Subject: Floor-standing six-axis robot arm for our cells

Hello,

We build welding, handling and machine-tending cells for factories, and we want our own six-axis industrial robot arm to put in them. It lifts castings, car body parts and heavy grippers, often round the clock. We expect to need 1,500 a year.

It must carry 235 kg at its tool flange and reach 2.55 m, measured from its vertical axis to the centre of the wrist. The centre of mass of the load may lie 300 mm ahead of the flange, and customers will bolt up to 50 kg of equipment near the elbow. The three main axes should manage at least 80°/s and the wrist axes 105°/s. We need ±150° of turn at the foot, 220° at the elbow, ±270° of wrist roll and ±105° of wrist bend. It should return to a taught point within 0.1 mm.

Our cranes and floors limit the arm to 1,450 kg. Our floor plates have eight M24 bolts on an 800 mm circle, 7.5° to each side of the diagonals; two of them have guide sleeves of 45 mm. Tools follow ISO 9409-1-160, with eleven M12 threads.

Coolant, weld spatter and washing are normal, so please seal it to IP67. Our control cabinet stands beside the arm and supplies 400 V for the motors and 24 V. If the power fails, the arm must stay where it is. A fitter must then be able to free one axis at a time by hand, and the arm must still know its position after a month switched off.

How it is made, and by whom, is up to you.

Kind regards

# The design

**What 235 kg does at full stretch**

The shoulder axis stands 320 mm out from the vertical axis. From there, 1,075 mm of lower arm and 1,160 mm from elbow to wrist centre make the reach. With the lower arm leaning its full 85°, that is 320 + 1,071 + 1,160 = 2,551 mm.

The load then hangs 2.73 m from the shoulder, since the flange adds 200 mm and the load another 300. It makes 235 × 9.81 × 2.73 = 6.3 kNm. The elbow equipment adds 0.5 kNm, and I estimate 6.4 kNm for the arm itself. The shoulder must answer for about 13 kNm, and this decides the layout.

**Springs instead of a bigger shoulder drive**

The shoulder has a 46 Nm motor and a 245:1 cycloidal reducer. At 84% efficiency they give 9.5 kNm continuously, and the controller holds the peak at 18.5 kNm to spare the reducer and the stops. Something else must therefore carry part of the weight.

A counterweight 0.8 m behind the shoulder would need about 610 kg to give 4.8 kNm. That breaks the 1,450 kg limit. A spring balancer does the same for about 150 kg. It pulls on an ear 230 mm from the shoulder axis and lies at dead centre when the arm is upright, where the lower arm needs no help.

Four nested springs give 49 N/mm together. They pull 9.5 kN with the arm upright and 21.6 kN after 248 mm of stroke. At 85° the lever is 223 mm, so the balancer gives 21.6 × 0.223 = 4.8 kNm.

**Where the other motors ride**

A push rod from the shoulder could drive the elbow. It would take the 70 kg of motor and reducer off the lower arm and save 740 Nm at the shoulder. A parallelogram stays under 180° of travel, however, and the brief asks for 220°. The elbow therefore has its own drive and turns 250°.

Motors 5 and 6 could sit behind the elbow and drive long shafts. They weigh 18 kg together, so this would save about 0.2 kNm at the shoulder. The shafts would fill the forearm tube, which I want for cables. Both motors go into the wrist.

**Six drives against their loads**

Axis 1 carries no weight, only inertia. The load at 3.05 m from the axis has 235 × 3.05² = 2,190 kg m². A 24 Nm motor through 227.5:1 gives 4.5 kNm, and 11.2 kNm at peak. That would bring this load alone to 100°/s in about 0.34 s; the arm's own inertia lengthens it.

Axis 3 holds 3.8 kNm from the load and about 5.3 kNm in all. Its 30 Nm motor and 245:1 reducer give 6.2 kNm.

Axes 4 and 5 both see 235 × 9.81 × 0.5 = 1,150 Nm when the load hangs across them. Axis 4 gives 1,380 Nm through two spur stages, 64.6:1. Axis 5 gives 1,330 Nm through a 3:1 angle gear, three spur gears and a 41:1 reducer.

Axis 6 has a 9 Nm motor and a 121:1 reducer, which give 870 Nm. A load 200 mm off the tool's axis needs 460 Nm.

The five cycloidal reducers are bought with angular-contact main bearings, which carry the links directly. The forearm tube runs in two opposed taper roller bearings of 160 and 140 mm bore. Motors, angle gear, bearings and seals are bought too.

**Iron castings with machined seats**

The links are sand-cast ductile iron. Aluminium has less than half the stiffness, so the same sections would bend more than twice as far. Welded boxes would need many plates round each reducer seat. At 1,500 a year, patterns and core boxes pay for themselves, but die-casting tools do not.

The lower arm is a hollow box about 344 mm deep in the plane of bending, with 11 mm walls. The shoulder's peak torque stresses it to about 20 MPa near the middle, so stiffness decides it. Pattern-formed walls get 1° of draft or more, and most machined faces carry 3 mm of stock.

Covers that carry no main load are cast aluminium or laser-cut sheet; the balancer's cap is turned. The gears are hobbed from 16MnCr5 and case-hardened. The heaviest is drop-forged first, with a hollow in each face, which leaves a web between hub and rim.

**A free middle for the cables**

Motor 1 stands 180 mm off its axis and drives a wheel on a hollow reducer. A fixed steel sleeve of 100 mm bore passes through both, and keeps the oil from the cables. A loop of harness in the base shares the turn of axis 1.

The harness then passes a closed pocket in the frame, runs inside the lower arm and goes through the forearm tube. In the wrist, the gears fill one prong of the fork and the cables the other. Clips and split grommets hold the harness beside the moving joints.

**Stopping, holding and remembering**

Every motor has a spring-applied brake that 24 V releases. Six buttons on the pocket's cover free one axis each, with 24 V from the cabinet. If the cabinet is dead, a 24 V battery pack that comes with the arm goes into the power socket in place of the cabinet's plug. A brake draws 0.6 A at most, so the pack's 2 Ah last about three hours. The pack leaves the line that frees all six brakes together dead, so only a pressed button frees an axis. A second board behind the same cover reads the six resolvers, and a 2 Ah battery keeps the turn counts.

Rubber dampers end the travel of axes 2 and 3, 0.7° beyond the working range. A steel pin meets a block on the base just past ±170°. These stops are for overruns at jogging speed; at full speed the controller and the brakes must stop the arm first. Should those fail, the arm could break a stop and hit someone, so pin, block, dampers and the lugs they bear on must be resized to stop full load at full speed unaided. This may cost up to 20° each way at the foot and 30° at the elbow, but none of the shoulder's 85° forward: at 84° the reach is only 2,549 mm.

**Building it and opening it again**

The frame gets its hollow reducer on the bench and goes on to the base over the cable sleeve. Motor 1, the shoulder reducer, the lower arm and motor 2 follow. The balancer is closed under a press. Four jack screws hold its piston while the pins go in or out, so that no one works against 9.5 kN.

The upper arm and the wrist are built separately and bolted on. The harness comes next, then the covers that close over it. The rear cover comes off once two screws are out and its sealant is cut, while a separate gear plate behind it keeps the oil in.

**Verdict on each request**

Not yet in the model that follows are the stronger stops, the gears and reducers with less play, the outer seal lips and the wider cable loops asked for here; all hold up its release. The battery pack is a loose part and isn't drawn.

- **Reach:** met, 2,551 mm at the end of the shoulder's travel.
- **235 kg at the flange:** to be tested. By estimate the shoulder holds 5.6 + 6.4 − 4.8 = 7.2 kNm at 85°. Near 60° of lean the springs give only 16.8 × 0.226 = 3.8 kNm, and it holds about 7.4 of the 9.5 kNm that its drive can give.
- **Load 300 mm out with 50 kg at the elbow:** to be tested. Continuous motion at full stretch needs up to 8.5 kNm. A 36 Nm motor would fall 1.1 kNm short, so motor 2 is rated at 46 Nm, which gives 46 × 245 × 0.84 = 9.5 kNm, a tenth over what I estimate. The reducer's maker must still confirm that it bears 8.5 kNm without rest.
- **Round the clock:** not shown; the life of reducers, gears and bearings must be worked out for the heaviest cycle.
- **Speed:** met, 90°/s or more at the main axes and 120°/s or more at the wrist.
- **Travel:** met, with ±170° at the foot, 250° at the elbow, ±300° of roll and ±120° of bend.
- **Return within 0.1 mm:** missed where the load on axis 4 or 5 changes sides, or axis 1 turns back. The hardened teeth of axis 4 are not ground, and about 4 arcmin of play moves a point 500 mm off that axis by 0.6 mm. On axis 5 an estimated 1.5 arcmin makes 0.2 mm. With the tool straight down both can float at once, at right angles, so each must come under 0.07 / 500 rad, or 0.48 arcmin, with dearer parts: ground, paired gears on axis 4, a reducer and gears with less play on axis 5. Whether a reducer that tight can be bought must be checked. No weight takes up the play of axis 1: 0.2 mm between its gears moves the flange 0.2 / 156 / 35 × 2,751 = 0.10 mm, so they must be ground too, and together with the reducer stay under 0.1 / 2,751 rad, or 0.12 arcmin, which its maker must confirm. Elsewhere to be tested.
- **Mass:** met, 1,318 kg.
- **Floor bolts and tool flange:** met, with eight holes for M24 on an 800 mm circle, 7.5° off the diagonals, two 45 mm sleeve seats, and eleven M12 threads on 160 mm.
- **IP67:** not met until three seals get an outer lip, then to be tested. The balancer's back plate, cap and rod guide, and the joints between forearm tube and wrist and between the wrist's trunnion and the tilt housing, have no gasket and could let water in between bare faces. All five are therefore set in sealant, which is cut and renewed at each opening. The balancer's rod has only a wiper, and the single lips at tube and trunnion face inward, so all three need a lip against water from outside.
- **Supply:** met, with 400 V motors and 24 V for brakes and boards.
- **Holding when the power fails:** the brakes fall in by spring; to be tested under load. Motor 2's must hold 8,500 / 245 = 35 Nm.
- **Freeing one axis after that:** met. The release buttons need 24 V, which the battery pack supplies when the cabinet can't. The arm must be slung first, as a freed axis 2 or 3 can drop.
- **Position after a month:** met by estimate. Under 1 mA takes 0.7 of the 2 Ah, and self-discharge about 0.6; the board's draw must be measured.
- **1,500 a year:** the processes suit it.

Three weak spots remain. The springs reach about 620 MPa, 44% of their tensile strength, so a spring maker must confirm them for work that leans beyond about 62° in every cycle. The cable loops at axes 1 and 3 bend to about 74 and 71 mm, where 94 and 81 are advised, so both must be widened before their life is tested. Until it is resized, the stop pin of axis 1 bends if the drive pushes on it at peak torque, and must then be replaced.

design.py (build123d, millimetres) builds the pieces and their assembly, and ends with product, the parts list, where each made piece names the folder of its shop programs. Its other words: bodies: what moves as one, the first standing still; joins: how the copies of a body hold; joints: a tree, each at 0 in the pose drawn; loops: pins that close a linkage; couples: gears, screws, belts and cables; springs: their two ends; order: each copy with the way it comes from, and how far; show: about six seconds of the product at work; stands: false if it is held, hung or bolted down; mounted: what a wall, door or bench holds; yearly: how many are made in a year; spec: the ratings, loads, sizes and flows of such a product; drives: what moves each axis; tools: tool points with their payload; harnesses: wires and cables with their ends, holds and runs, cut to length. Part 1 of 5:

FILE: design.py
"""Six-axis floor robot, 235 kg at 2.55 m. Links are drawn with the arm upright: +x forward, +y to its left."""

import math
from dataclasses import dataclass
from functools import cache

from build123d import *


CUT = Mode.SUBTRACT
O = (0, 0)
STOCK = 3  # on each face of a casting that is machined
DRAFT = 1  # degrees, on the walls that a pattern forms; those that cores form have none
LEAD = 0.8  # lead-in chamfer of seats and spigots
PITCH = {3: 0.5, 4: 0.7, 5: 0.8, 6: 1, 8: 1.25, 10: 1.5, 12: 1.75, 14: 2, 16: 2, 20: 1.5, 24: 2, 27: 2}
CLEARANCE = {3: 3.4, 4: 4.5, 5: 5.5, 6: 6.6, 8: 9, 10: 11, 12: 13.5, 14: 15.5, 16: 17.5}
HEAD = {3: (5.5, 2.5), 4: (7, 3), 5: (8.5, 4), 6: (10, 5), 8: (13, 6), 10: (16, 8), 12: (18, 10), 14: (21, 12), 16: (24, 14)}  # ISO 4762: head, key


# ---------------------------------------------------------------- Sketches and features
# A feature lies along "X", "Y" or "Z"; its sketch then has the coordinates (y, z), (x, z) or (x, y).

def spot(axis, at, h):
    return Vector(*{"X": (h, *at), "Y": (at[0], h, at[1]), "Z": (*at, h)}[axis])


def level(axis, h):
    return {"X": Plane.YZ.offset(h), "Y": Plane.XZ.offset(-h), "Z": Plane.XY.offset(h)}[axis]


def way_of(axis, rise):
    return ("+" if rise > 0 else "-") + axis


def unit(way):
    return spot(way[1], O, 1 if way[0] == "+" else -1)


def stand(way, at, h, turn=0):
    """The place of a piece whose own z points that way."""
    return Plane(spot(way[1], at, h), unit("+Y" if way[1] == "X" else "+X"), unit(way)).location * Rot(0, 0, turn)


def polar(r, angle, at=O):
    return (at[0] + r * math.cos(math.radians(angle)), at[1] + r * math.sin(math.radians(angle)))


def ring(r, count, first=0, at=O):
    return [polar(r, first + 360 * k / count, at) for k in range(count)]


def four(u, v, at=O):
    return [(at[0] + i * u, at[1] + j * v) for i, j in ((1, 1), (-1, 1), (-1, -1), (1, -1))]


def chain(arcs):
    """A face bounded by arcs (start, middle, end) or corners (point,), with straight lines between them."""
    edges = []
    for arc, after in zip(arcs, arcs[1:] + arcs[:1]):
        if len(arc) == 3:
            edges.append(Edge.make_three_point_arc(*arc))
        if (after[0] - arc[-1]).length > 1e-6:
            edges.append(Edge.make_line(arc[-1], after[0]))
    return Face(Wire(edges))


def outline(corners):
    """A polygon of corners (u, v) or (u, v, fillet radius)."""
    points, arcs = [Vector(*c[:2]) for c in corners], []
    for k, (corner, p) in enumerate(zip(corners, points)):
        if len(corner) < 3 or not corner[2]:
            arcs.append((p,))
            continue
        a, b = (points[k - 1] - p).normalized(), (points[(k + 1) % len(points)] - p).normalized()
        half, r = math.acos(a.dot(b)) / 2, corner[2]
        arcs.append((p + a * (r / math.tan(half)), p + (a + b).normalized() * (r / math.sin(half) - r), p + b * (r / math.tan(half))))
    return chain(arcs)


def chamfered(corners):
    """The plain points of a profile whose corners are (r, z) or (r, z, chamfer)."""
    points = []
    for k, (r, z, *size) in enumerate(corners):
        sides = (corners[k - 1], corners[(k + 1) % len(corners)]) if size else ()
        points += [(r + (n[0] - r) * f, z + (n[1] - z) * f) for n in sides for f in [size[0] / math.dist((r, z), n[:2])]] or [(r, z)]
    return points


def oblong(u0, u1, v0, v1, r=0):
    return outline([(u0, v0, r), (u1, v0, r), (u1, v1, r), (u0, v1, r)])


def square(side, r, at=O, turn=0):
    return outline([(*p, r) for p in ring(side / math.sqrt(2), 4, 45 + turn, at)])


def circle(r, at=O):
    return Face(Wire.make_circle(r)).translate(at)


def belt(circles, inset=0):
    """The outline of a belt laid anticlockwise round circles (u, v, r)."""
    sides = [math.degrees(math.atan2(b[1] - a[1], b[0] - a[0]) - math.acos((a[2] - b[2]) / math.dist(a[:2], b[:2])))
             for a, b in zip(circles, circles[1:] + circles[:1])]
    return chain([tuple(Vector(*polar(c[2] - inset, sides[k - 1] + f * ((sides[k] - sides[k - 1]) % 360), c)) for f in (0, 0.5, 1))
                  for k, c in enumerate(circles)])


def spun(axis, at, profile):
    """The solid of a profile (radius, height[, fillet]) turned about an axis."""
    along, out = unit("+" + axis), unit("+Y" if axis == "X" else "+X")
    plane = Plane(spot(axis, at, 0), out, out.cross(along))
    return Solid.revolve(plane * outline(profile), 360, Axis(plane.origin, along))


def turned(axis, profile, at=O, mode=Mode.ADD):
    add([spun(axis, p, profile) for p in (at if isinstance(at, list) else [at])], mode=mode)


def boss(axis, at, d, start, end, edge=0, mode=Mode.ADD, draft=False):
    foot = d / 2 + draft * abs(end - start) * math.tan(math.radians(2 * DRAFT))
    turned(axis, [(0, start), (foot, start), (d / 2, end, edge), (0, end)], at, mode)


def tapered(axis, sketch, start, end):
    """An extrusion that narrows by the draft."""
    solid, plane = Solid.extrude_taper(sketch if sketch.normal_at().Z > 0 else -sketch, (0, 0, abs(end - start)), DRAFT), level(axis, start)
    return plane * (solid if solid.center().Z * plane.z_dir.dot(spot(axis, O, end - start)) > 0 else solid.mirror(Plane.XY))


def slab(axis, sketch, start, end, edge=0, mode=Mode.ADD, draft=False):
    """An extrusion; edge rounds the rim of its end face."""
    solid = tapered(axis, sketch, start, end) if draft else Solid.extrude(level(axis, start) * sketch, spot(axis, O, end - start))
    if edge:
        solid = solid.fillet(edge, solid.faces().sort_by(Axis((0, 0, 0), spot(axis, O, end - start)))[-1].edges())
    add(solid, mode=mode)


def lofted(axis, sections, mode=Mode.ADD, ruled=False):
    loft([level(axis, h) * sketch for h, sketch in sections], ruled=ruled, mode=mode)


@dataclass
class Seat:
    """A round face, recess or bore, cut from top down to floor; a fit has a lead-in and a finishing pass."""
    axis: str
    at: tuple
    d: float
    top: float
    floor: float
    inner: float = 0
    fit: bool = False

    def solids(self):
        r, down = self.d / 2, math.copysign(1, self.floor - self.top)
        mouth = [(r + LEAD, self.top), (r, self.top + down * LEAD)] if self.fit else [(r, self.top)]
        return [spun(self.axis, self.at, [(self.inner / 2, self.top), *mouth, (r, self.floor), (self.inner / 2, self.floor)])]


@dataclass
class Flat:
    """A milled face or window of any outline."""
    axis: str
    sketch: Face
    top: float
    floor: float
    fit: bool = False

    def solids(self):
        return [Solid.extrude(level(self.axis, self.top) * self.sketch, spot(self.axis, O, self.floor - self.top))]


@dataclass
class Holes:
    """Holes from top to floor: "drill", "blind", "ream", "tap", "spot" (flat-bottomed) or "sink" (countersunk to d_sink)."""
    axis: str
    points: list
    d: float
    top: float
    floor: float
    kind: str = "drill"
    d_sink: float = 0

    def solids(self):
        r, down = self.d / 2, math.copysign(1, self.floor - self.top)
        mouth, foot = [(r, self.top)], [(0, self.floor)]
        if self.kind == "sink":
            mouth = [(self.d_sink / 2, self.top), (r, self.top + down * (self.d_sink / 2 - r))]
        if self.kind == "blind":
            foot = [(0, self.floor + down * 0.6 * r)]
        if self.kind == "ream":
            foot = [(r, self.floor + down), (0, self.floor + down * (1 + 0.6 * r))]
        if self.kind == "tap":
            core, end = r - PITCH[self.d] / 2, self.floor + down * 2 * PITCH[self.d]
            foot = [(core, self.floor), (core, end), (0, end + down * 0.6 * core)]
        return [spun(self.axis, p, [(0, self.top), *mouth, (r, self.floor), *foot]) for p in self.points]

    def threads(self):
        return [{"male": False, "d": self.d, "pitch": PITCH[self.d], "from": list(spot(self.axis, p, self.top)), "to": list(spot(self.axis, p, self.floor))}
                for p in self.points]


@dataclass(eq=False)
class Screws:
    """A pattern of screws on one body: their heads bear at head, and the tapped piece begins at joint."""
    body: str
    axis: str
    points: list
    m: int
    length: int
    head: float
    joint: float
    kind: str = "Screw"

    @property
    def name(self):
        return self.kind if self.kind in ("Oil plug", "Shoulder screw", "Grease nipple") else f"{self.kind} M{self.m}x{self.length}"

    @property
    def way(self):
        return way_of(self.axis, self.head - self.joint)

    def through(self):
        sunk = ("sink", 2.24 * self.m) if self.kind == "Sunk screw" else ()
        return Holes(self.axis, self.points, CLEARANCE[self.m], self.head, self.joint, *sunk)

    def counterbored(self, top):
        return Holes(self.axis, self.points, 28 if self.kind == "Oil plug" else HEAD[self.m][0] + 2, top, self.head, "spot")

    def tapped(self, floor=None):
        tip = self.head + math.copysign(self.length + 2 * PITCH[self.m], self.joint - self.head)
        return Holes(self.axis, self.points, self.m, self.joint, tip if floor is None else floor, "tap")


@dataclass(eq=False)
class Dowels:
    """Pins that are pressed into a joint face and stand out of it, up or down the axis.
    A round dowel, or else the spigot on the axis, locates the joint; the last pin is a diamond pin, which only clocks it."""
    body: str
    axis: str
    points: list
    joint: float
    out: int

    def place(self, at):
        """The pin's x points to what locates the joint."""
        locator = self.points[0] if at != self.points[0] else O
        return Plane(spot(self.axis, at, self.joint + self.out * DOWEL_OUT), spot(self.axis, locator, 0) - spot(self.axis, at, 0), spot(self.axis, O, -self.out)).location

    def seats(self):
        return Holes(self.axis, self.points, DOWEL[0], self.joint, self.joint - self.out * (DOWEL[1] - DOWEL_OUT), "ream")

    def holes(self):
        return Holes(self.axis, self.points, DOWEL[0], self.joint, self.joint + self.out * (DOWEL_OUT + 0.5), "ream")


def machine(cuts):
    if cuts:
        add([solid for cut in cuts for solid in cut.solids()], mode=CUT)


def oil_plugs(body, axis, points, face, inward):
    return Screws(body, axis, points, 20, 14, face, face + 0.001 * inward, "Oil plug")  # DIN 908 M20x1.5


@dataclass(frozen=True)
class Motor:
    side: int
    length: int
    flange: int
    bolt: int  # half the spacing of its four screws
    m: int
    pilot: int
    stub: int  # how far the hollow shaft stands out
    bore: int
    shank: int  # length of the pinion's shank in it
    torque: float  # N m, rated; the peak is 2.5 times that
    rpm: int
    amps: float  # at rated torque
    kg: float


@dataclass(frozen=True)
class Reducer:
    flange_d: int
    flange: int
    spigot_d: int
    spigot: int
    body_d: int
    body: int
    carrier_d: int
    carrier: int  # from the case's mounting face to the output face
    ratio: int
    kg: int
    bore: int = 0
    through: bool = False  # it goes in output first: its body is the pilot, and long screws pass through its carrier


@dataclass(frozen=True)
class Gear:
    module: float
    teeth: int
    shift: float
    start: float
    end: float
    backlash: float = 0.075  # taken off each tooth, as it comes from the quench
    angle: int = 20

    @property
    def r(self):
        return self.module * self.teeth / 2

    @property
    def tip(self):
        return self.r + self.module * (1 + self.shift)

    @property
    def rim(self):
        """Just under the roots of the teeth."""
        return round(self.tip - 2.25 * self.module - 0.2, 3)


# ---------------------------------------------------------------- Axes
SHOULDER = (320, 780)  # axis 2: out from axis 1, above the floor
LOWER_ARM = 1075
ELBOW = (0, LOWER_ARM)
ROLL = (0, 200)  # axis 4 above axis 3
FOREARM = 1142.5
FLANGE = 200  # wrist centre to tool face
POSE = (15.5, 26, 26, 102, 80, 0)
RANGES = ((-170, 170), (-65, 85), (-180, 70), (-300, 300), (-120, 120), (-360, 360))
SPEEDS = (100, 90, 90, 170, 120, 190)
PAYLOAD = 235

# ---------------------------------------------------------------- Drives: ratings, ratios and teeth
MOTOR_1 = Motor(186, 230, 18, 76, 10, 130, 52, 24, 40, 24, 3800, 15.5, 24)
MOTOR_2 = Motor(186, 380, 18, 76, 10, 130, 30, 24, 40, 46, 3700, 28, 41)
MOTOR_3 = Motor(186, 270, 18, 76, 10, 130, 30, 24, 40, 30, 3700, 18.3, 28)
MOTOR_4 = Motor(130, 305, 14, 51, 8, 95, 21, 17, 28, 22.5, 2100, 7.9, 17)
MOTOR_5 = Motor(110, 235, 14, 46, 8, 80, 14, 16, 30, 8.5, 4000, 5.6, 9)
MOTOR_6 = Motor(130, 185, 14, 51, 8, 95, 14, 16, 30, 9, 3900, 5.8, 9)
PILOT_DEPTH = 10
SHANK_ROOM = 2  # between a shank and the floor of its bore
SHANK_FLAT = 2  # depth of the flat that drives it
SHANK_MOUTH = 1.5  # chamfer of the hollow shafts, which clears the fillet of a shank
TIGHT = 0.03  # interference of rings and pins that lie against a shoulder
SHRUNK = 0.06  # interference where the grip alone holds
PLAY = 0.06  # clearance of spigots, off the shaft
GEARBOX_1 = Reducer(480, 47, 400, 10, 404, 102, 340, 115, 35, 95, bore=152)
GEARBOX_2 = Reducer(484, 35, 400, 30, 424, 84, 360, 92, 245, 72)
GEARBOX_3 = Reducer(352, 30, 284, 25, 300, 78, 260, 88, 245, 42)
GEARBOX_5 = Reducer(221, 16, 172, 20, 186, 47, 160, 54, 41, 14, through=True)
GEARBOX_6 = Reducer(204, 20, 160, 20, 170, 54, 140, 62, 121, 10)
REGISTER = 5  # how deep a carrier sits in the link that it drives
# The shop can't grind teeth, so each mesh has the backlash that hardened flanks need, and axis 4 has 4 arcmin of play
PINION_1, WHEEL_1 = Gear(2, 24, 0, 2, 23, 0.1), Gear(2, 156, 0, 0, 18, 0.1)
PINION_4, WHEEL_4 = Gear(1.5, 14, 0.3, 2, 32, angle=25), Gear(1.5, 123, -0.3, 0, 28, angle=25)  # both stages: under 1500 MPa on the flanks at peak torque
SHAFT_4, TUBE_GEAR = Gear(3, 14, 0.3, 29, 92, 0.08, 25), Gear(3, 103, -0.3, 30, 90, 0.08, 25)
PINION_5, IDLER, WHEEL_5 = Gear(1.5, 62, 0, 46, 58), Gear(1.5, 101, 0, 0, 10), Gear(1.5, 100, 0, 0, 10)  # ahead of gearbox 5: 1.3 kN on the teeth at most
# Taper roller bearings (bore, outside, width) and shaft seals
BEARINGS = {"32932": (160, 220, 38), "32928": (140, 190, 32), "30204": (20, 47, 15.25)}
JOURNAL = {name: (sizes[0] + TIGHT) / 2 for name, sizes in BEARINGS.items()}
CAGE_ROOM = (41, 2)  # behind the cup of a 30204
SEALS = {"sleeve": (110, 130, 12), "tube": (190, 225, 15), "hub": (80, 100, 10), "trunnion": (85, 105, 10), "rod": (60, 70, 7)}
CORD = 3  # O-rings
GASKET, GASKET_GAP = 2, 1.6  # rubber sheet, free and squeezed
SHIMS = {"32928": (140, 160, 2), "30204": (41, 47, 0.5)}  # picked at assembly to set each pair's preload
DOWEL, DOWEL_OUT = (8, 20), 7.5
DIAMOND = (DOWEL[0] - PLAY, 5.6, 1.8)  # a diamond pin's head: over its lands, across them, width of a land; its hole may lie 0.13 nearer or further
DIAMOND_SHANK = DOWEL[0] + 0.02  # p6, pressed into a reamed H7 hole

# ---------------------------------------------------------------- Base
BASE_SOLE, FOOT_TOP, DRUM_TOP, PAD_TOP, BASE_TOP = 20, 50, 180, 193, 235
DRUM = [(0, BASE_SOLE), (338, BASE_SOLE), (332, DRUM_TOP, 12), (204, 185, 10), (200, BASE_TOP + STOCK), (0, BASE_TOP + STOCK)]
DRUM_ROOM = [(0, 0), (323, 0), (318, 165, 12), (186, 168, 12), (183, 202, 6), (0, 202)]
FOOT = (182, 382, 182, 360, 24)
SOLE = (212, 355, 212, 345, 30)
FOOT_BAY = [(205, 420), (205, 238, 15), (238, 205, 15), (420, 205), (420, 420)]
BAY_WALL = [(182, 300), (182, 232, 20), (232, 182, 20), (300, 182), (300, 300)]
GUSSET = [(250, BASE_SOLE), (358, BASE_SOLE), (356, 55), (312, DRUM_TOP - 2, 25), (250, DRUM_TOP - 2)]
GUSSET_AT = (184, 206)
GUSSET_PLAN = [(u, v) for k, at in zip((1, -1), GUSSET_AT) for u, v in ((at, 400), (at, at), (400, at))[::k]]
REAR_FACE, REAR_HALF, REAR_TOP = -385, 205, 197
STOP_BLOCK, STOP_BLOCK_TOP = (-330, -236, -24, 24, 10), 262
FRONT_BAY = (270, 400, -85, 85, 25)
FLOOR_HOLES = [polar(400, a + side) for a in (45, 135, 225, 315) for side in (-7.5, 7.5)]  # for M24
LEVELLING_HOLES, GUIDE_SLEEVES, SOLE_RECESS = ring(400, 4, 45), FLOOR_HOLES[1:3], 8
SLEEVE_D, SLEEVE_BORE, SLEEVE_FOOT, SLEEVE_TOP = 110, 100, 206, 406
DRAIN_AT, DRAIN_LEVEL, OIL_WAY = (0, 68), 216, 14  # the oil of axis 1 runs out through the carrier and the neck of the base
SHEET = 3
CONNECTOR_PLATE, PLATE_BACK_FACE = (-185, 185, 32, 188, 8), REAR_FACE - 5
POWER_SOCKET, SIGNAL_SOCKET = (-20, 110), (75, 110)
GUARD_REAR, GUARD_FRONT, GUARD_HALF, GUARD_SKIRT = -615, -362, 280, 165
GUARD_CORNER = ((-440, 280), (-388, 215))  # the slanted front skirts
GUARD_SHEET = 2
BOTTOM_PLATE_R, BOTTOM_LAND = 335, BASE_SOLE + STOCK  # the loop of the harness lies on this plate
REAR_WINDOW = (-155, 155, 50, 170, 15)

# ---------------------------------------------------------------- Frame
DECK, DECK_TOP, DECK_R = 345, 404, 240
LAND_R = 244
DECK_HOLES = [polar(218, a) for a in (45, 67.5, 90, 180, 202.5, 270, 292.5, 315)]
SLEEVE_LID_R, SLEEVE_LID_SEAT = 78, 422  # a raised rim and a lid keep water and chips out of the cable sleeve
GEAR_ROOM_R, GEAR_ROOM_TOP, WHEEL_1_SEAT = 168, 389, 364
PINION_ROOM_R, PINION_ROOM_FLOOR = 32, 360  # above the bore in which gearbox 1 seals
MOTOR_1_ANGLE, MOTOR_1_SEAT = 135, 438
MOTOR_1_AT = polar(PINION_1.r + WHEEL_1.r, MOTOR_1_ANGLE)
CHEEK_FACE, GEARBOX_2_SEAT, CHEEK_BACK, MOTOR_2_SEAT = -70, -35, 62, 66
CHEEK = [(0, CHEEK_FACE), (253.5, CHEEK_FACE), (256, CHEEK_FACE + 2.5), (257.5, 0), (257, 14, 14), (182, 39), (176, 44), (168, CHEEK_BACK, 6), (0, CHEEK_BACK)]
CHEEK_PADS, CHEEK_PAD = (11.25, 101.25), (212, 246, -22, 22, 5)
TRANSPORT_BOSS = (polar(228, 67.5, SHOULDER), 48, 40)  # place, diameter, top
CHEEK_BOSSES = [TRANSPORT_BOSS, ([polar(228, a, SHOULDER) for a in (186, 210)], 34, 34), (polar(143, 39, SHOULDER), 32, CHEEK_BACK + 2)]
MOTOR_2_LANDS = ((62, 80), (99, 117))  # the two rings that the motor sits on
CHEEK_ROOM = [(0, -80), (LAND_R + STOCK, -80), (LAND_R + STOCK, -38), (197, -38), (197, -25), (203, -25),
              (203, 3), (199, 8), (150, 30), (135, 46), (62, 46), (62, 80), (0, 80)]
COLUMN = [(574, 770), (536, 610, 40), (450, 495, 60), (385, 385, 60), (310, 350, 30), (82, 350), (82, 520, 80), (66, 640, 80), (66, 790)]
POCKET = [(415, 520, 32), (290, 572, 32), (132, 560, 32), (152, 442, 32), (340, 424, 34)]  # holds the boards
POCKET_RIM, POCKET_WALL, POCKET_FLOOR = 135, 18, -52
STOP_PIN_AT, STOP_PIN_D, STOP_PIN_FREE, STOP_SHANK_D, STOP_SHANK = (282, 0), 48, 130, 40, 60
PIVOT = (-364, 645)  # the balancer's rear pivots
BALANCER_Y = -190
LUG_IN, LUG_OUT, LUG_R, LUG_RECESS = 207, 262, 66, 12  # from the balancer's middle
FAR_STAY = [(356, -314, -168, 20, 66), (660, -438, -306, 20, 66)]  # z, x0, x1, y0, y1
NEAR_STAY = [(352, -314, -88, -290, -160), (404, -334, -125, -365, -245), (470, -360, -192, -426, -345), (555, -394, -258, -447, -395), (645, -424, -306, -448, -400)]
STAY_BACK = [(-304, 340), (-426, 636), (-420, 670), (-460, 670), (-460, 340)]
# Both stays stand wholly on an apron behind the deck, and a rib under the balancer ties them together
APRON = [(-180, 150), (-370, 84), (-370, -292), (-110, -292, 120), (52, -228), (0, 0)]
APRON_FOOT, STAY_FILLET = DECK + 3, 14
STAY_RIB, STAY_RIB_SIDE = [(40, 390), (40, 560), (24, 560), (-60, 436, 120), (-320, 436), (-320, 390)], [(-270, 390), (-345, 560), (-400, 560), (-400, 390)]
STAY_BOSSES = [((-325, 574), -453), ((-280, 523), -445)]
FRAME_STOPS, FRAME_STOP = (-59.5, 123.5), (244, 284, 8.3)  # lugs that the axis 2 dampers meet, from upright
STOP_RAMP = [(245, 0), (282, 0), (282, 26, 6), (215, 135), (205, 128)]  # the rib behind each
TRANSPORT_LUG = [(409, 1001, 38), (312, 999, 40), (443, 956, 40)]
REST_PAD, REST_FACE = (-165, -90, DECK + 2, MOTOR_1_SEAT - 4, 5), 258
SHELF = (130, 290, -150, -40, 30)

# ---------------------------------------------------------------- Lower arm
ARM_WALL = 11
ARM_ROWS = [(0, -188, 191, -345, -131), (130, -138, 232, -345, -131), (260, -100, 244, -345, -137), (400, -104, 240, -345, -155), (540, -126, 223, -358, -180),
            (680, -149, 205, -385, -199), (820, -168, 187, -403, -205), (950, -172, 174, -405, -205), (1075, -151, 151, -405, -205)]  # z, x0, x1, y0, y1
ARM_BEVEL = (72, 38)
ARM_PARTING, ARM_DRAFT = -230, 1 / 40
HUB_R, HUB_BORE_R, HEAD_R, ARM_FLOOR = 195, 178, 155, 25
HUB_SEAT = GEARBOX_2_SEAT - GEARBOX_2.carrier
GEARBOX_3_SEAT, MOTOR_3_SEAT = -190, -90
HEAD_SEAT = GEARBOX_3_SEAT - GEARBOX_3.carrier
HUB_FACE, HEAD_FACE = HUB_SEAT + REGISTER, HEAD_SEAT + REGISTER
HUB_SLOPE = [(-215, -220), (-215, -10, 200), (-350, 182), (-420, 182), (-420, -220)]
HEAD_SLOPE = [(-316, 1250), (-316, 1165, 150), (-412, 985), (-450, 985), (-450, 1250)]
HEAD_MOUTH = [(*ELBOW, 140), (-35, 1030, 98), (35, 1030, 98)]
CRESCENT = [(0, -190), (276, -190), (236, HEAD_FACE + STOCK, 36), (0, HEAD_FACE + STOCK)]  # room for the elbow
HEAD_WALL = [(0, -190), (294, -190), (245, -288, 50), (0, -288)]  # shuts the box and carries the elbow's plate from side to side
HEAD_FLOOR = HEAD_SEAT - ARM_FLOOR - 2
HEAD_BLOCK = [(-190, 862), (-280, 862, 10), (HEAD_FLOOR, 905, 40), (HEAD_FLOOR, 1000, 25), (-420, 1000), (-420, 1100), (-190, 1100)]  # the hollow ends here
HEAD_WINDOW = (-125, 105, -264, -218, 22)  # the cables leave here
WINDOW_LIP, WINDOW_GUARD = 14, (-6, 28)  # a rubber guard covers the rim: its lip, and its two faces from the floor of the crescent
CRANK = 230  # axis 2 to the balancer's eye
DEAD_CENTRE = math.degrees(math.atan2(SHOULDER[1] - PIVOT[1], SHOULDER[0] - PIVOT[0]))
EAR_AT, EAR_R = polar(CRANK, 180 + DEAD_CENTRE), 54
EAR_BACK, EAR_FACE, EAR_BOSS_D, EAR_SEAT = -124, -164, 82, 16
EYE_BAY, EYE_BAY_WALL = 113, 5  # the hub's wall gives way to the eye
DAMPER_BLOCK, DAMPER_HALF, DAMPER_H = (16, 60), 17, 36  # the block lies this far from its screw, which the lugs pass by
DAMPER_TOE, DAMPER_FLOOR, DAMPER_SQUEEZE = 10, 10, 1  # its foot
SHOULDER_STOP_R, ELBOW_STOP_R = 264, 186
SHOULDER_BACKING, ELBOW_BACKING = 22, (237.5, 302.5)  # each damper lies against a lug that takes the blow
SHOULDER_LUG, ELBOW_LUG = (242, 312, 7.5), (160, 220, 11)  # from and to which radius, and the angle to the damper's middle
SHOULDER_DAMPERS = [90 - SHOULDER_BACKING + side * SHOULDER_LUG[2] for side in (1, -1)]
ELBOW_DAMPERS = [angle + side * ELBOW_LUG[2] for angle, side in zip(ELBOW_BACKING, (-1, 1))]
BACKING_AT, BACKING_TOP, ELBOW_BACKING_TOP = polar(SHOULDER_STOP_R, 90 - SHOULDER_BACKING), HUB_FACE + DAMPER_H + 1, HEAD_FACE + DAMPER_H + 1
STOP_BRACKET = [(*polar(r, 90 - SHOULDER_BACKING + a), edge) for r, a, edge in ((184, -30, 0), (322, -17, 24), (332, 0, 200), (322, 17, 24), (184, 30, 0), (184, 0, 0))]
DAMPER_PAD = [(232, -54, 6), (313, -66, 6), (322, 0, 100), (313, 66, 6), (232, 54, 6)]
STOP_BRACKET_FACES = (-166, -126)  # it stands inside the wall too, and ties the stop to the hub
OUTER_BOSSES = [([(-26, 495), (126, 495)], -368), ([(-71, 825), (81, 825)], -420)]
SMALL_BOSSES = [(four(34, 20, (5, 852)), -413)]
SIDE_BOSSES, INNER_PAD = [((-235, 300), 34, 225, 253, 3), ((ARM_PARTING, 750), 34, 185, 204, 3)], (70, 130, 332, 358, 4)
HUB_PAD = (190, 201, -9, 9, 3)
SYNC_LUGS = [((-166, -140, 1062, 1080, 3), -284, -312), ((-126, -104, 204, 222, 3), -158, -184)]
INNER_BOSSES = [([(-26, 395), (126, 395)], -146), ([(-26, 545), (126, 545)], -172)]
ARM_WINDOW = (15, 85, 425, 515, 28)

# ---------------------------------------------------------------- Balancer: z runs along the rod from the rear pivots
CAN_R, CAN_WALL, CAN_REAR, CAN_FRONT, SPRING_SEAT = 172, 13, -160, 352, 322
CAN_FLANGE = [(*p, 30) for p in ring(174, 8, 22.5)]
BACK_PLATE = 10
EYE_IN = math.dist(SHOULDER, PIVOT) - CRANK
EYE_NOW = polar(CRANK, 180 + DEAD_CENTRE - POSE[1], SHOULDER)
DRAWN = math.dist(EYE_NOW, PIVOT) - EYE_IN
CAN_TILT = math.degrees(math.atan2(EYE_NOW[1] - PIVOT[1], EYE_NOW[0] - PIVOT[0]))
ROD_D, ROD_REAR, EYE_NECK, EYE_R, EYE_THICK, NECK_WIDTH = 60, -134, 123, 54, 46, 40
ROD_LENGTH, ROD_THREAD = round(EYE_IN - EYE_NECK - ROD_REAR), 32
PISTON_REAR, PISTON_RIM, PISTON_SEAT = -22, -14, -2  # from the rod's rear end
ROD_AT = EYE_IN + DRAWN - EYE_NECK - ROD_LENGTH
SPRING_FITTED, SPRING_FREE = round(SPRING_SEAT - ROD_AT - PISTON_SEAT, 2), 652  # 49 N/mm in all: 9.5 kN and 270 MPa with the arm upright, 21.6 kN and 620 MPa at full stroke
SPRINGS = {"Outer spring": (310, 22, 5.5), "Second spring": (260, 19, 6.75), "Third spring": (216, 16, 8.25), "Inner spring": (178, 13, 10)}  # outside, wire, active coils
SPRING_GRADE = "51CrV4, 1400 MPa"
SPRING_STEP = 4  # each spring sits one step further forward, which centres it at both ends
GUIDE_LENGTH, GUIDE_FLANGE, GUIDE_PILOT = 150, 14, 120
BUSH = (60, 65, 40)
BUSHES_AT = (CAN_FRONT - GUIDE_LENGTH, CAN_FRONT - 60)
WIPER_AT = BUSHES_AT[1] + BUSH[2]
PIN_D, PIN_SEAT, PIN_HEAD_SEAT, CAN_BOSS = 50, 180, 230, 203
EYE_BEARING = (50, 90, 28)  # the rear pivots have the same bearing, which lets the stays give under load
BEARING_SHOULDERS = (58, 82)  # each touches one ring only
CIRCLIP = (93.5, 3.15, 3)  # DIN 472 for a 90 bore: groove, its width, the ring's thickness
LUG_FACE = LUG_OUT - LUG_RECESS

# ---------------------------------------------------------------- Arm housing
HOUSING_FRONT, CASE_FRONT, CASE_FLOOR, CASE_RIM, PLATE_BACK, COVER_BACK = 244, -122, -134, -198, -218, -278
BARREL = [(0, -130), (140, -130), (122, -112, 20), (104, -88, 20), (104, 90, 20), (128, 112, 15), (128, 212, 8), (118, HOUSING_FRONT + STOCK), (0, HOUSING_FRONT + STOCK)]
BARREL_ROOM = [(0, -150), (92, -150), (92, -106), (87, -106), (87, -92), (93, -85), (93, 100), (114, 125), (114, 160), (101, 172), (101, 187), (107, 187), (107, 260), (0, 260)]
FRONT_BEARING, REAR_BEARING = 184, -103  # shoulders of the outer rings
GEAR_CASE = [(285, 92, 28), (285, 235, 28), (178, 299, 35), (*ROLL, 185), (-112, 46, 28), (-15, 40, 28)]
CASE_WALL = 13
MOTOR_4_AT, MOTOR_4_SEAT = (242, 131), -113
SPAN_4, STAGE_1, STAGE_2 = math.dist(ROLL, MOTOR_4_AT), PINION_4.r + WHEEL_4.r, SHAFT_4.r + TUBE_GEAR.r
SHAFT_4_ANGLE = math.degrees(math.atan2(MOTOR_4_AT[1] - ROLL[1], MOTOR_4_AT[0]) + math.acos((STAGE_2**2 + SPAN_4**2 - STAGE_1**2) / (2 * STAGE_2 * SPAN_4)))
SHAFT_4_AT = polar(STAGE_2, SHAFT_4_ANGLE, ROLL)
SHAFT_4_SHOULDER, SHAFT_4_SPAN = -136, SHAFT_4.end + 1
WHEEL_4_BORE, WHEEL_5_SHAFT = 35, 28
KEYS = {WHEEL_4_BORE: (10, 8, 22, 5), WHEEL_5_SHAFT: (8, 7, 16, 4)}  # DIN 6885 by shaft: width, height, length, depth in the shaft
DISH_R, DISH_FLOOR, DISH_BACK, DISH_WALL = 160, -230, -238, 5  # the gear plate is dished over the tube gear
HUB_END, POST_TOP = -243, -251  # its bosses for the seal, and for shaft 4 and the rear cover
ELBOW_DISC = [(0, GEARBOX_3_SEAT - STOCK), (195, GEARBOX_3_SEAT - STOCK), (195, -142, 10), (150, -122, 20), (132, -96, 6), (0, -96)]
ELBOW_ROOM = [(0, -200), (139, -200), (139, -178), (145, -178), (145, -156), (141, -150), (96, -121), (62, -121), (62, -80), (0, -80)]
ELBOW_WEB = [(-146, 60), (-98, 60), (-98, 102), (-25, 102), (-70, 215), (-104, 215), (-146, 165)]
HOUSING_STOP, HOUSING_LUG = 35, (182, 220, 10.8)  # the lug that the axis 3 dampers meet, above forward
LOAD_PADS, LOAD_PAD_TOP = four(95, 70, (5, 0)), 340
BARREL_RIB = [(-125, 250), (-125, 324), (-90, 324), (-90, 302), (100, 302), (100, 250)]  # joins the pads of each side to the gear case
BARREL_BOSS = ((50, ROLL[1]), 32, 98, 112, 3)
SIDE_BOX, SIDE_WINDOW, SIDE_BOX_FACE = (86, 196, 142, 258, 14), (112, 166, 166, 234, 12), 134
COVER_WALL, COVER_FLANGE = 6, 9
COVER_ROWS = [(PLATE_BACK + STOCK, 9, 0), (-254, 11, 2), (COVER_BACK, 23, 15)]  # x, inset, further inset round axis 4
COVER_DISH = [(0, COVER_BACK - 1), (23, COVER_BACK - 1), (13, COVER_BACK + 15, 4), (0, COVER_BACK + 15)]  # round each screw
LID_D, LID_THICK, LID_SEAT = 160, 5, -274

# ---------------------------------------------------------------- Tube and wrist
TUBE_REAR, TUBE_FRONT, TUBE_FLANGE, TUBE_R, TUBE_FLAT, FLANGE_R, TUBE_SPIGOT = -137, 665.5, 26, 92, 86, 118, 182
TUBE_PILOT = 92
WRIST_REAR = TUBE_FRONT - FOREARM
WRIST_ROWS = [(-450, -114, 114, 114, 112), (-395, -117, 120, 115, 100), (-335, -121, 128, 116, 72), (-265, -122, 130, 118, 50), (-185, -122, 130, 119, 45)]  # x, y0, y1, half height, corner
WRIST_WALL = 12
WRIST_BOSS_AT = (-325, 0)
THROAT = [(-262, 140), (-195, 55, 40), (-195, -55, 40), (-262, -140), (0, -140), (0, 140)]
FORK, FORK_BOSS, TILT_HALF = 106, 91, 88
TRUNNION_BEARING, TRUNNION_SHOULDER, CHANNEL_FLOOR = (90, 125, 18), 105, 125  # it floats on the trunnion; gearbox 5 alone locates the tilt housing
IDLER_AT = (-WHEEL_5.r - IDLER.r, 0)
PINION_5_AT = (IDLER_AT[0] - IDLER.r - PINION_5.r, 0)
GEAR_PRONG, GEAR_FACE, GEAR_FLANGE = [(0, 0, 134), (-314, 68, 40), (-314, -68, 40)], -126, 8
PRONG_RIB, PRONG_RIB_AT = [(-200, -110), (-200, -74), (-180, -74, 20), (-100, -100, 4), (-100, -110)], (28, 42)
GEARBOX_5_SEAT = GEAR_FACE - GEARBOX_5.flange
TRAIN_5, HUB_5 = GEARBOX_5_SEAT - GEARBOX_5.spigot - 1, 16  # inner face and hub width of idler and wheel
GEAR_DOME = [(GEAR_FACE + STOCK, 119.5, 101, 65), (-154, 118.5, 100, 64), (-188, 90, 86, 56)]  # y, radii round wheel, idler and pinion
PRONG_HOLES = [(x, side * z) for side in (1, -1) for x, z in ((29, 120), (-65, 118), (-150, 110))]
CABLE_PRONG, CABLE_FACE = [(75, 0, 62), (-10, 0, 98), (-290, 40, 62), (-358, 0, 48), (-290, -40, 62), (-10, 0, 98)], 135
CABLE_WINDOW = [(-275, 0, 45), (-360, 0, 26)]
CABLE_COVER_FACE, CABLE_COVER_TAIL = CABLE_FACE + GASKET_GAP, 157
CABLE_DOME = [(75, 0, 62), (-10, 0, 98), (-250, 0, 96), (-10, 0, 98)]
CABLE_DOME_ROWS = [(CABLE_COVER_FACE - STOCK, 2, 0), (154, 3, 1), (172, 8, 10), (183, 19, 22), (188, 36, 36)]  # y, inset, set-back of the nose
IDLER_PIN_D, IDLER_ROOM, IDLER_BEARING = 30, GEAR_FACE - TRAIN_5 + HUB_5 + 0.2, (40, 47, 16)
HYPOID, HYPOID_SEAT, HYPOID_FLANGE, HYPOID_TOP, HYPOID_RATIO = (55, 64), -104, 12, 47, 3  # the angle gear; half sizes of its body
HYPOID_RIM = (63, 87, 39)  # half sizes and corner of its flange, which bears all round the window
FACE_RING, FACE_GROOVE = (4, 2), (2.8, 1.5)  # the O-ring in that flange: distance from the body and cord; width and depth of its groove
MOTOR_5_AT, MOTOR_5_SEAT = (-8, 0), PINION_5_AT[0] - HYPOID[0]
PINION_5_SHANK = (28, 40)
MOTOR_6_SEAT, GEARBOX_6_SEAT = 60, 115
DISC_SEAT = GEARBOX_6_SEAT + GEARBOX_6.carrier
TILT_CHEEK, TILT_GAP = [(0, 0, 58), (80, -35, 12), (80, 35, 12)], 68
TILT_HUB_D, TILT_HUB_FLAT, TILT_FLANGE_BACK = 176, -69, 97
TRUNNION_PILOT, TRUNNION_BORE, TRUNNION_LENGTH = 52, 42, 44
LEAD_SLOT = 16  # motor 6 slides in with its leads lying in this slot of the cheek
TERMINAL_BOX = (-44, 44, 96, 128, 5)  # on motor 6
DISC_D, TOOL_CIRCLE, TOOL_RECESS = 200, ring(80, 12), (100, 8)  # ISO 9409-1-160-11-M12

# ---------------------------------------------------------------- Boards, on the pocket's cover
BOARD_THICK, STANDOFF = 1.6, 14
BOARD_LEVEL = POCKET_RIM + SHEET - STANDOFF
SMB_SIZE, SMB_AT = (130, 80), (205, 526)
BRAKE_SIZE, BRAKE_AT = (130, 50), (275, 454)
BOARD_MARGIN = 5
BUTTONS = [(-45 + 18 * k, -12) for k in range(6)]
BATTERY, BATTERY_AT = (62, 36, 22), (345, 515)


def board_holes(size, at=O):
    return four(size[0] / 2 - BOARD_MARGIN, size[1] / 2 - BOARD_MARGIN, at)


# ---------------------------------------------------------------- Screws
def motor_screws(body, axis, motor, at, seat, side, turn=0):
    length = 40 if motor.m == 10 else 25 if motor is MOTOR_4 else 30
    return Screws(body, axis, ring(motor.bolt * math.sqrt(2), 4, 45 + turn, at), motor.m, length, seat + side * motor.flange, seat)


def draw_screw(body, shank, m, length, head):
    """Runs through a pinion and holds its pressed shank in the hollow shaft, whose mouth is z = 0"""
    return Screws(body, "Z", [O], m, length, head, -shank - SHANK_ROOM)


CARRIER_1_SEAT = DECK - GEARBOX_1.carrier
CASE_1 = Screws("frame", "Z", ring(220, 16, 11.25), 16, 80, DECK - GEARBOX_1.flange, DECK)
CARRIER_1 = Screws("base", "Z", ring(145, 24, 7.5), 12, 50, CARRIER_1_SEAT - 25, CARRIER_1_SEAT)
WHEEL_1_SCREWS = Screws("wheel 1", "Z", ring(67, 8), 6, 25, WHEEL_1_SEAT + 14, WHEEL_1_SEAT + 3)
CASE_2 = Screws("frame", "Y", ring(228, 32, 0, SHOULDER), 12, 60, GEARBOX_2_SEAT - GEARBOX_2.flange, GEARBOX_2_SEAT)
CARRIER_2 = Screws("lower arm", "Y", ring(155, 24, 7.5), 16, 50, HUB_SEAT - ARM_FLOOR, HUB_SEAT)
CASE_3 = Screws("arm housing", "Y", ring(163, 24, 7.5), 12, 55, GEARBOX_3_SEAT - GEARBOX_3.flange, GEARBOX_3_SEAT)
CARRIER_3 = Screws("lower arm", "Y", [polar(r, group + a, ELBOW) for group in (30, 150, 270) for r, angles in ((114, (-24, -12, 0, 12, 24)), (88, (-9, 9))) for a in angles],
                   12, 50, HEAD_SEAT - ARM_FLOOR, HEAD_SEAT)
CASE_5 = Screws("wrist", "Y", ring(102, 18, 10), 8, 30, GEARBOX_5_SEAT, GEAR_FACE)
CARRIER_5 = Screws("tilt", "Y", [polar(54, post + a) for post in (60, 180, 300) for a in (-14, 14)], 14, 80, -TILT_HALF - 60, -TILT_HALF)
CASE_6 = Screws("tilt", "X", ring(93, 12, 15), 8, 35, GEARBOX_6_SEAT + GEARBOX_6.flange, GEARBOX_6_SEAT)
CARRIER_6 = Screws("disc", "X", ring(60, 12, 15), 8, 25, DISC_SEAT + 13, DISC_SEAT)
MOTOR_1_SCREWS = motor_screws("frame", "Z", MOTOR_1, MOTOR_1_AT, MOTOR_1_SEAT, 1, 45)
MOTOR_2_SCREWS = motor_screws("frame", "Y", MOTOR_2, SHOULDER, MOTOR_2_SEAT, 1)
MOTOR_3_SCREWS = motor_screws("arm housing", "Y", MOTOR_3, O, MOTOR_3_SEAT, 1)
MOTOR_4_SCREWS = motor_screws("arm housing", "X", MOTOR_4, MOTOR_4_AT, MOTOR_4_SEAT, 1)
MOTOR_5_SCREWS = motor_screws("wrist", "X", MOTOR_5, MOTOR_5_AT, MOTOR_5_SEAT, -1)
MOTOR_6_SCREWS = motor_screws("tilt", "X", MOTOR_6, O, MOTOR_6_SEAT, -1)
MOTORS = {1: MOTOR_1, 2: MOTOR_2, 3: MOTOR_3, 4: MOTOR_4, 5: MOTOR_5, 6: MOTOR_6}
DRAW_SCREWS = {motor: draw_screw(f"rotor {n}", motor.shank, *sizes)
               for (n, motor), sizes in zip(MOTORS.items(), ((8, 70, 14), (8, 100, 45), (8, 100, 45), (5, 70, PINION_4.end), (6, 50, 9), (6, 70, 27)))}
PINION_5_SCREW = draw_screw("pinion 5", PINION_5_SHANK[1], 8, 100, 45)
PLATE_SCREWS = Screws("base", "X", [(y, z) for y in (-172, 172) for z in (48, 110, 172)], 6, 16, PLATE_BACK_FACE, REAR_FACE + GASKET_GAP)
GUARD_SCREWS = Screws("base", "Z", [(-373, y) for y in (-120, 0, 120)], 6, 16, REAR_TOP + GUARD_SHEET, REAR_TOP)
EARTH_SCREW = Screws("base", "Z", [(-235, -70)], 6, 12, 139, 140)
BOTTOM_SCREWS = Screws("base", "Z", [*four(194, 255), *four(255, 192), *four(83, 311), *[(x, side * y) for side in (1, -1) for x, y in ((311, 83), (-372, 64), (-372, 192))]],
                       6, 16, BOTTOM_LAND - GASKET_GAP - SHEET, BOTTOM_LAND)
SLEEVE_LID_SCREWS = Screws("frame", "Z", ring(SLEEVE_LID_R - 9, 4, 45), 6, 16, SLEEVE_LID_SEAT + GASKET_GAP + SHEET, SLEEVE_LID_SEAT)
SOCKET_SCREWS = Screws("base", "X", four(65, 16, POWER_SOCKET), 4, 10, PLATE_BACK_FACE - 5, PLATE_BACK_FACE)
POCKET_SCREWS = Screws("frame", "Y", [polar(c[2] - 9, a, c) for c, a in zip(POCKET, (15, 80, 140, 230, 300))] + [(246, 409)], 6, 16, POCKET_RIM + SHEET, POCKET_RIM - GASKET_GAP)
BOARD_SCREWS = Screws("frame", "Y", board_holes(SMB_SIZE, SMB_AT) + board_holes(BRAKE_SIZE, BRAKE_AT), 3, 8, BOARD_LEVEL - BOARD_THICK, BOARD_LEVEL)
BUTTON_GUARD_SCREWS = Screws("frame", "Y", [(BRAKE_AT[0] + u, BRAKE_AT[1] + BUTTONS[0][1]) for u in (-76, 76)], 3, 8, POCKET_RIM + 2 * SHEET + GASKET_GAP, POCKET_RIM + SHEET)
BATTERY_SCREWS = Screws("frame", "Y", [(BATTERY_AT[0] + u, BATTERY_AT[1]) for u in (-38, 38)], 3, 10, POCKET_RIM - 7, POCKET_RIM)
STOP_SCREW = Screws("frame", "Y", [(STOP_PIN_AT[0], DECK + 22)], 8, 35, 40, STOP_SHANK_D / 2)
SHOULDER_DAMPER_SCREWS = Screws("lower arm", "Y", [polar(302, a) for a in SHOULDER_DAMPERS], 8, DAMPER_FLOOR + 13, HUB_FACE + DAMPER_FLOOR, HUB_FACE, "Shoulder screw")
ELBOW_DAMPER_SCREWS = Screws("lower arm", "Y", [polar(163, a, ELBOW) for a in ELBOW_DAMPERS], 8, DAMPER_FLOOR + 13, HEAD_FACE + DAMPER_FLOOR, HEAD_FACE, "Shoulder screw")
EYE_PIN_SCREW = Screws("lower arm", "Y", [EAR_AT], 16, 50, EAR_BACK - 51, EAR_FACE + EAR_SEAT)
PIVOT_SCREWS = [Screws("balancer", "Y", [O], 16, 70, side * PIN_HEAD_SEAT, side * PIN_SEAT) for side in (1, -1)]
NIPPLES = Screws("frame", "Z", [(PIVOT[0], BALANCER_Y + side * (LUG_FACE - EYE_BEARING[2] / 2)) for side in (1, -1)], 6, 5.5, PIVOT[1] + LUG_R + 2, PIVOT[1] + LUG_R + 1.999, "Grease nipple")
BACK_SCREWS = Screws("balancer", "Z", ring(184, 8, 22.5), 10, 30, CAN_REAR - BACK_PLATE, CAN_REAR, "Sunk screw")
CAP_SCREWS = Screws("balancer", "Z", ring(88, 4, 45), 5, 12, CAN_REAR - BACK_PLATE - 5, CAN_REAR - BACK_PLATE, "Sunk screw")
GUIDE_SCREWS = Screws("balancer", "Z", ring(92, 6), 10, 30, CAN_FRONT + GUIDE_FLANGE, CAN_FRONT, "Sunk screw")
PISTON_SCREWS = Screws("piston", "Z", ring(17, 4), 12, 50, PISTON_REAR, 0)
CASE_SCREWS = Screws("arm housing", "X", [polar(GEAR_CASE[k][2] - 12, a, GEAR_CASE[k]) for k, a in ((1, 20), (2, 65), (3, 105), (3, 165), (4, 235), (5, 275))] + [(170, 57), (301, 136)],
                     8, 25, PLATE_BACK + 9, CASE_RIM)  # sunk in the gear plate
REAR_COVER_SCREWS = Screws("arm housing", "X", [(163, 279), (-95, 85)], 6, 20, COVER_BACK + 17, POST_TOP)
LID_SCREWS = Screws("arm housing", "X", ring(70, 4, 45, ROLL), 5, 12, LID_SEAT - LID_THICK, LID_SEAT, "Sunk screw")

SIDE_LID_SCREWS = Screws("arm housing", "Y", four(44, 47, (141, 200)), 6, 16, SIDE_BOX_FACE + SHEET, SIDE_BOX_FACE - GASKET_GAP)
TUBE_GEAR_SCREWS = Screws("tube", "X", ring(58, 12, 15), 10, 90, TUBE_REAR - 73, TUBE_REAR)
WRIST_SCREWS = Screws("wrist", "X", [polar(104, group + a) for group in (45, 135, 225, 315) for a in (-14, 0, 14)], 12, 50, WRIST_REAR - TUBE_FLANGE, WRIST_REAR)
HYPOID_SCREWS = Screws("wrist", "Y", four(28, 76, PINION_5_AT), 8, 25, HYPOID_SEAT - HYPOID_FLANGE, HYPOID_SEAT)
TRUNNION_SCREWS = Screws("tilt", "Y", ring(35, 6, 30), 8, 50, TILT_HALF + TRUNNION_LENGTH - 9, TILT_HALF)
GEAR_COVER_SCREWS = Screws("wrist", "Y", [(x, side * z) for side in (1, -1) for x, z in (polar(126.5, 20), polar(126.5, 58), polar(126.5, 95), (-115, 115), (-218, 106), (-316, 98), (-344, 36))],
                           6, 16, GEAR_FACE - GEAR_FLANGE + 1, GEAR_FACE)
CABLE_COVER_SCREWS = Screws("wrist", "Y", [(116, 0), *[(x, side * z) for side in (1, -1) for x, z in ((-126, 84), (-372, 36))]], 6, 20, CABLE_FACE + 8, CABLE_FACE)
PLUG_BOSS, PLUG_STOCK = 36, 2  # every plug seals on a machined face
DECK_PLUG = oil_plugs("frame", "Z", [(20, 145)], DECK_TOP + 4, -1)
LEVEL_PLUG = oil_plugs("frame", "Y", [(-145, 374)], REST_FACE - 5, -1)
DRAIN_PLUG = oil_plugs("base", "Y", [(DRAIN_AT[0], DRAIN_LEVEL)], 206, -1)
CHEEK_PLUGS = oil_plugs("frame", "Y", [polar(133, a, SHOULDER) for a in (90, 180, 270)], CHEEK_BACK - 1, -1)
ELBOW_PLUGS = oil_plugs("arm housing", "Y", [(0, -116), (116, 0)], MOTOR_3_SEAT, -1)
BARREL_PLUG = oil_plugs("arm housing", "Z", [O], 316, -1)
BARREL_SIDE_PLUG = oil_plugs("arm housing", "Y", [(142, ROLL[1])], -133, 1)
CASE_PLUGS = oil_plugs("arm housing", "X", [(135, 310), (-143, 248), (274, 233)], CASE_FRONT + 3, -1)
WRIST_PLUGS = oil_plugs("wrist", "Y", [(PINION_5_AT[0], side * 84) for side in (1, -1)], GEAR_FACE - 15, 1)
TILT_PLUGS = [oil_plugs("tilt", "Z", [(77, 0)], side * 85, -side) for side in (1, -1)]

# Pins locate the two covers that carry gear shafts, and clock each joint that carries an axis's zero
CASE_DOWELS = Dowels("arm housing", "X", [polar(173, 135, ROLL), (268, 74)], CASE_RIM, -1)
COVER_DOWELS = Dowels("wrist", "Y", [(-182, z) for z in (107, -107)], GEAR_FACE, -1)
TUBE_DOWEL = Dowels("tube", "X", [(58, 0)], TUBE_REAR, -1)
WRIST_DOWEL = Dowels("wrist", "X", [(104, 0)], WRIST_REAR, -1)
TILT_DOWEL = Dowels("tilt", "Y", [(70, 0)], -TILT_HALF, -1)
DISC_DOWEL = Dowels("disc", "X", [(60, 0)], DISC_SEAT, -1)

# With an axis at zero, a gauge pin drops through a reamed hole of one link into that of the next
ZERO_PINS = (10, 6)  # axes 1 to 3, axes 4 to 6
ZERO_AT = {1: (-262, 0), 2: BACKING_AT, 3: polar(ELBOW_STOP_R, ELBOW_BACKING[1]), 4: (268, 0), 5: (106, 0), 6: (0, 93)}
GAUGE_LUG, GAUGE_PINS = 58, [(-12, 67), (12, 67)]  # on axis 4 the gauge's guide plugs into these holes under the barrel's nose


def zero_hole(n, axis, top, floor, at=O):
    return Holes(axis, [(ZERO_AT[n][0] + at[0], ZERO_AT[n][1] + at[1])], ZERO_PINS[n > 3], top, floor, "ream")


# Through holes by which the large pieces are bolted to the machine's table
TOOLING = {
    "frame": [Holes("Z", DECK_HOLES, 8, DECK_TOP, DECK + 8), Holes("Y", [polar(SHOULDER_STOP_R, 90 - SHOULDER_BACKING, SHOULDER), (470, 550), (495, 580), (105, 615), (88, 640)], 9, CHEEK_FACE, 13),
              Holes("Y", CASE_2.points[0:17:2], 10.25, GEARBOX_2_SEAT - STOCK, TRANSPORT_BOSS[2])],
    "lower arm": [Holes("Y", ring(100, 4), 8, HUB_SEAT - 12, CARRIER_2.head - 2), Holes("Y", ring(45, 4, 0, ELBOW), 8, HEAD_SEAT - 12, HEAD_FLOOR)],
    "disc": [Holes("Z", TOOL_CIRCLE[1::2], 8, FLANGE - DISC_SEAT, -REGISTER)],
    "tilt": [Holes("X", [CASE_6.points[k] for k in (2, 3, 8, 9)], 6.75, GEARBOX_6_SEAT + STOCK, TILT_FLANGE_BACK)],
    "arm housing": [Holes("X", CASE_PLUGS.points, 8, CASE_PLUGS.head + PLUG_STOCK, CASE_FLOOR), Holes("Y", [polar(186, a) for a in (190, 250, 290, 320, 350)], 8, GEARBOX_3_SEAT - STOCK, -134)],
    "wrist": [Holes("Y", PRONG_HOLES, 6.6, GEAR_FACE + 8, -FORK)],
}

# ---------------------------------------------------------------- Cable ways, grommets and clips
TRUNK, ARM_BUNDLE, HOUSING_BUNDLE, MOTOR_BUNDLE, WRIST_BUNDLE, TILT_BUNDLE = 28, 23, 18, 14, 14, 9  # diameters
CLIP_BAND, CLIP_WIDTH, CLIP_LEGS, CLIP_PAD = 2.5, 18, 2, 22
GROMMET_LENGTH, GROMMET_OVER, GROMMET_UNDER = 14, 3, 1  # larger than the hole, smaller than the bundle
SOCKET_BACK = 14
COVER_NOTCH, COVER_ENTRY = (-242, -200, 188, 212, 11), (PLATE_BACK - WRIST_BUNDLE / 2 - CLIP_BAND, 200, 61)


@dataclass
class Grommet:
    """Seals and grips a bundle in a wall."""
    d: int
    hole: int
    axis: str
    centre: tuple
    middle: float
    wall: tuple = ()
    body: str = "frame"


def clip_reach(d):
    return d / 2 + 10


@dataclass(eq=False)
class Clip:
    """A P-clip round a bundle at that point; its screw's head faces up, to one side, on a cast pad of that height."""
    piece: str
    body: str
    d: int
    at: tuple
    up: str
    side: str
    pad: int = 0

    def __post_init__(self):
        up, axis = unit(self.up), self.up[1]
        foot = Vector(self.at) - up * (self.d / 2 + CLIP_BAND) + unit(self.side) * clip_reach(self.d)
        face, centre = tuple(foot)["XYZ".index(axis)], tuple(v for v, name in zip(foot, "XYZ") if name != axis)
        self.rise, self.along, self.place = sum(up), up.cross(unit(self.side)), Plane(foot, -unit(self.side), up).location
        self.screw = Screws(self.body, axis, [centre], 6, 12, face + self.rise * CLIP_LEGS, face)


GROMMETS = {  # each hole passes the plugs of its branch
    "pocket in": Grommet(TRUNK, 56, "X", (20, 525), 112, (60, 140)),
    "sleeve lid": Grommet(TRUNK, 56, "Z", O, SLEEVE_LID_SCREWS.head - SHEET / 2),
    "pocket out": Grommet(ARM_BUNDLE, 50, "Y", (335, 452), -60, (-80, -42)),
    "to motor 1": Grommet(MOTOR_BUNDLE, 50, "X", (76, 468), 125, (92, 150)),
    "to motor 2": Grommet(MOTOR_BUNDLE, 50, "Z", (284, 88), 594, (566, 606)),
    "trunnion": Grommet(TILT_BUNDLE, TRUNNION_BORE, "Y", O, 105, body="tilt"),
}
CLIPS = {
    "base": Clip("base", "base", TRUNK, (-215, 0, 110), "-Z", "+Y", 46),
    "pocket": Clip("frame", "frame", TRUNK, (205, 3, 517), "+Y", "-Z", 42),
    "lower arm": Clip("lower arm", "lower arm", ARM_BUNDLE, (38, -290, 470), "+Y", "+X", 41),
    "elbow": Clip("arm housing", "arm housing", ARM_BUNDLE, (-165, -95, -90), "+Y", "+X", 30),
    "housing": Clip("arm housing", "arm housing", HOUSING_BUNDLE, (-190, 10, -25), "-Z", "+X", 36),
    "gear plate": Clip("gear plate", "arm housing", WRIST_BUNDLE, (*COVER_ENTRY[:2], 97), "-X", "-Y"),
    "hypoid": Clip("hypoid", "wrist", WRIST_BUNDLE, (-305, HYPOID_TOP + WRIST_BUNDLE / 2 + CLIP_BAND, 24), "+Y", "-Z"),
    "prong": Clip("wrist", "wrist", TILT_BUNDLE, (-150, 140, -44), "+Y", "+Z", 12),
}


def clip_pads(piece):
    for clip in CLIPS.values():
        if clip.piece == piece:
            boss(clip.up[1], clip.screw.points, CLIP_PAD, clip.screw.joint - clip.rise * clip.pad, clip.screw.joint)


def clip_cuts(piece):
    return [clip.screw.tapped() for clip in CLIPS.values() if clip.piece == piece]
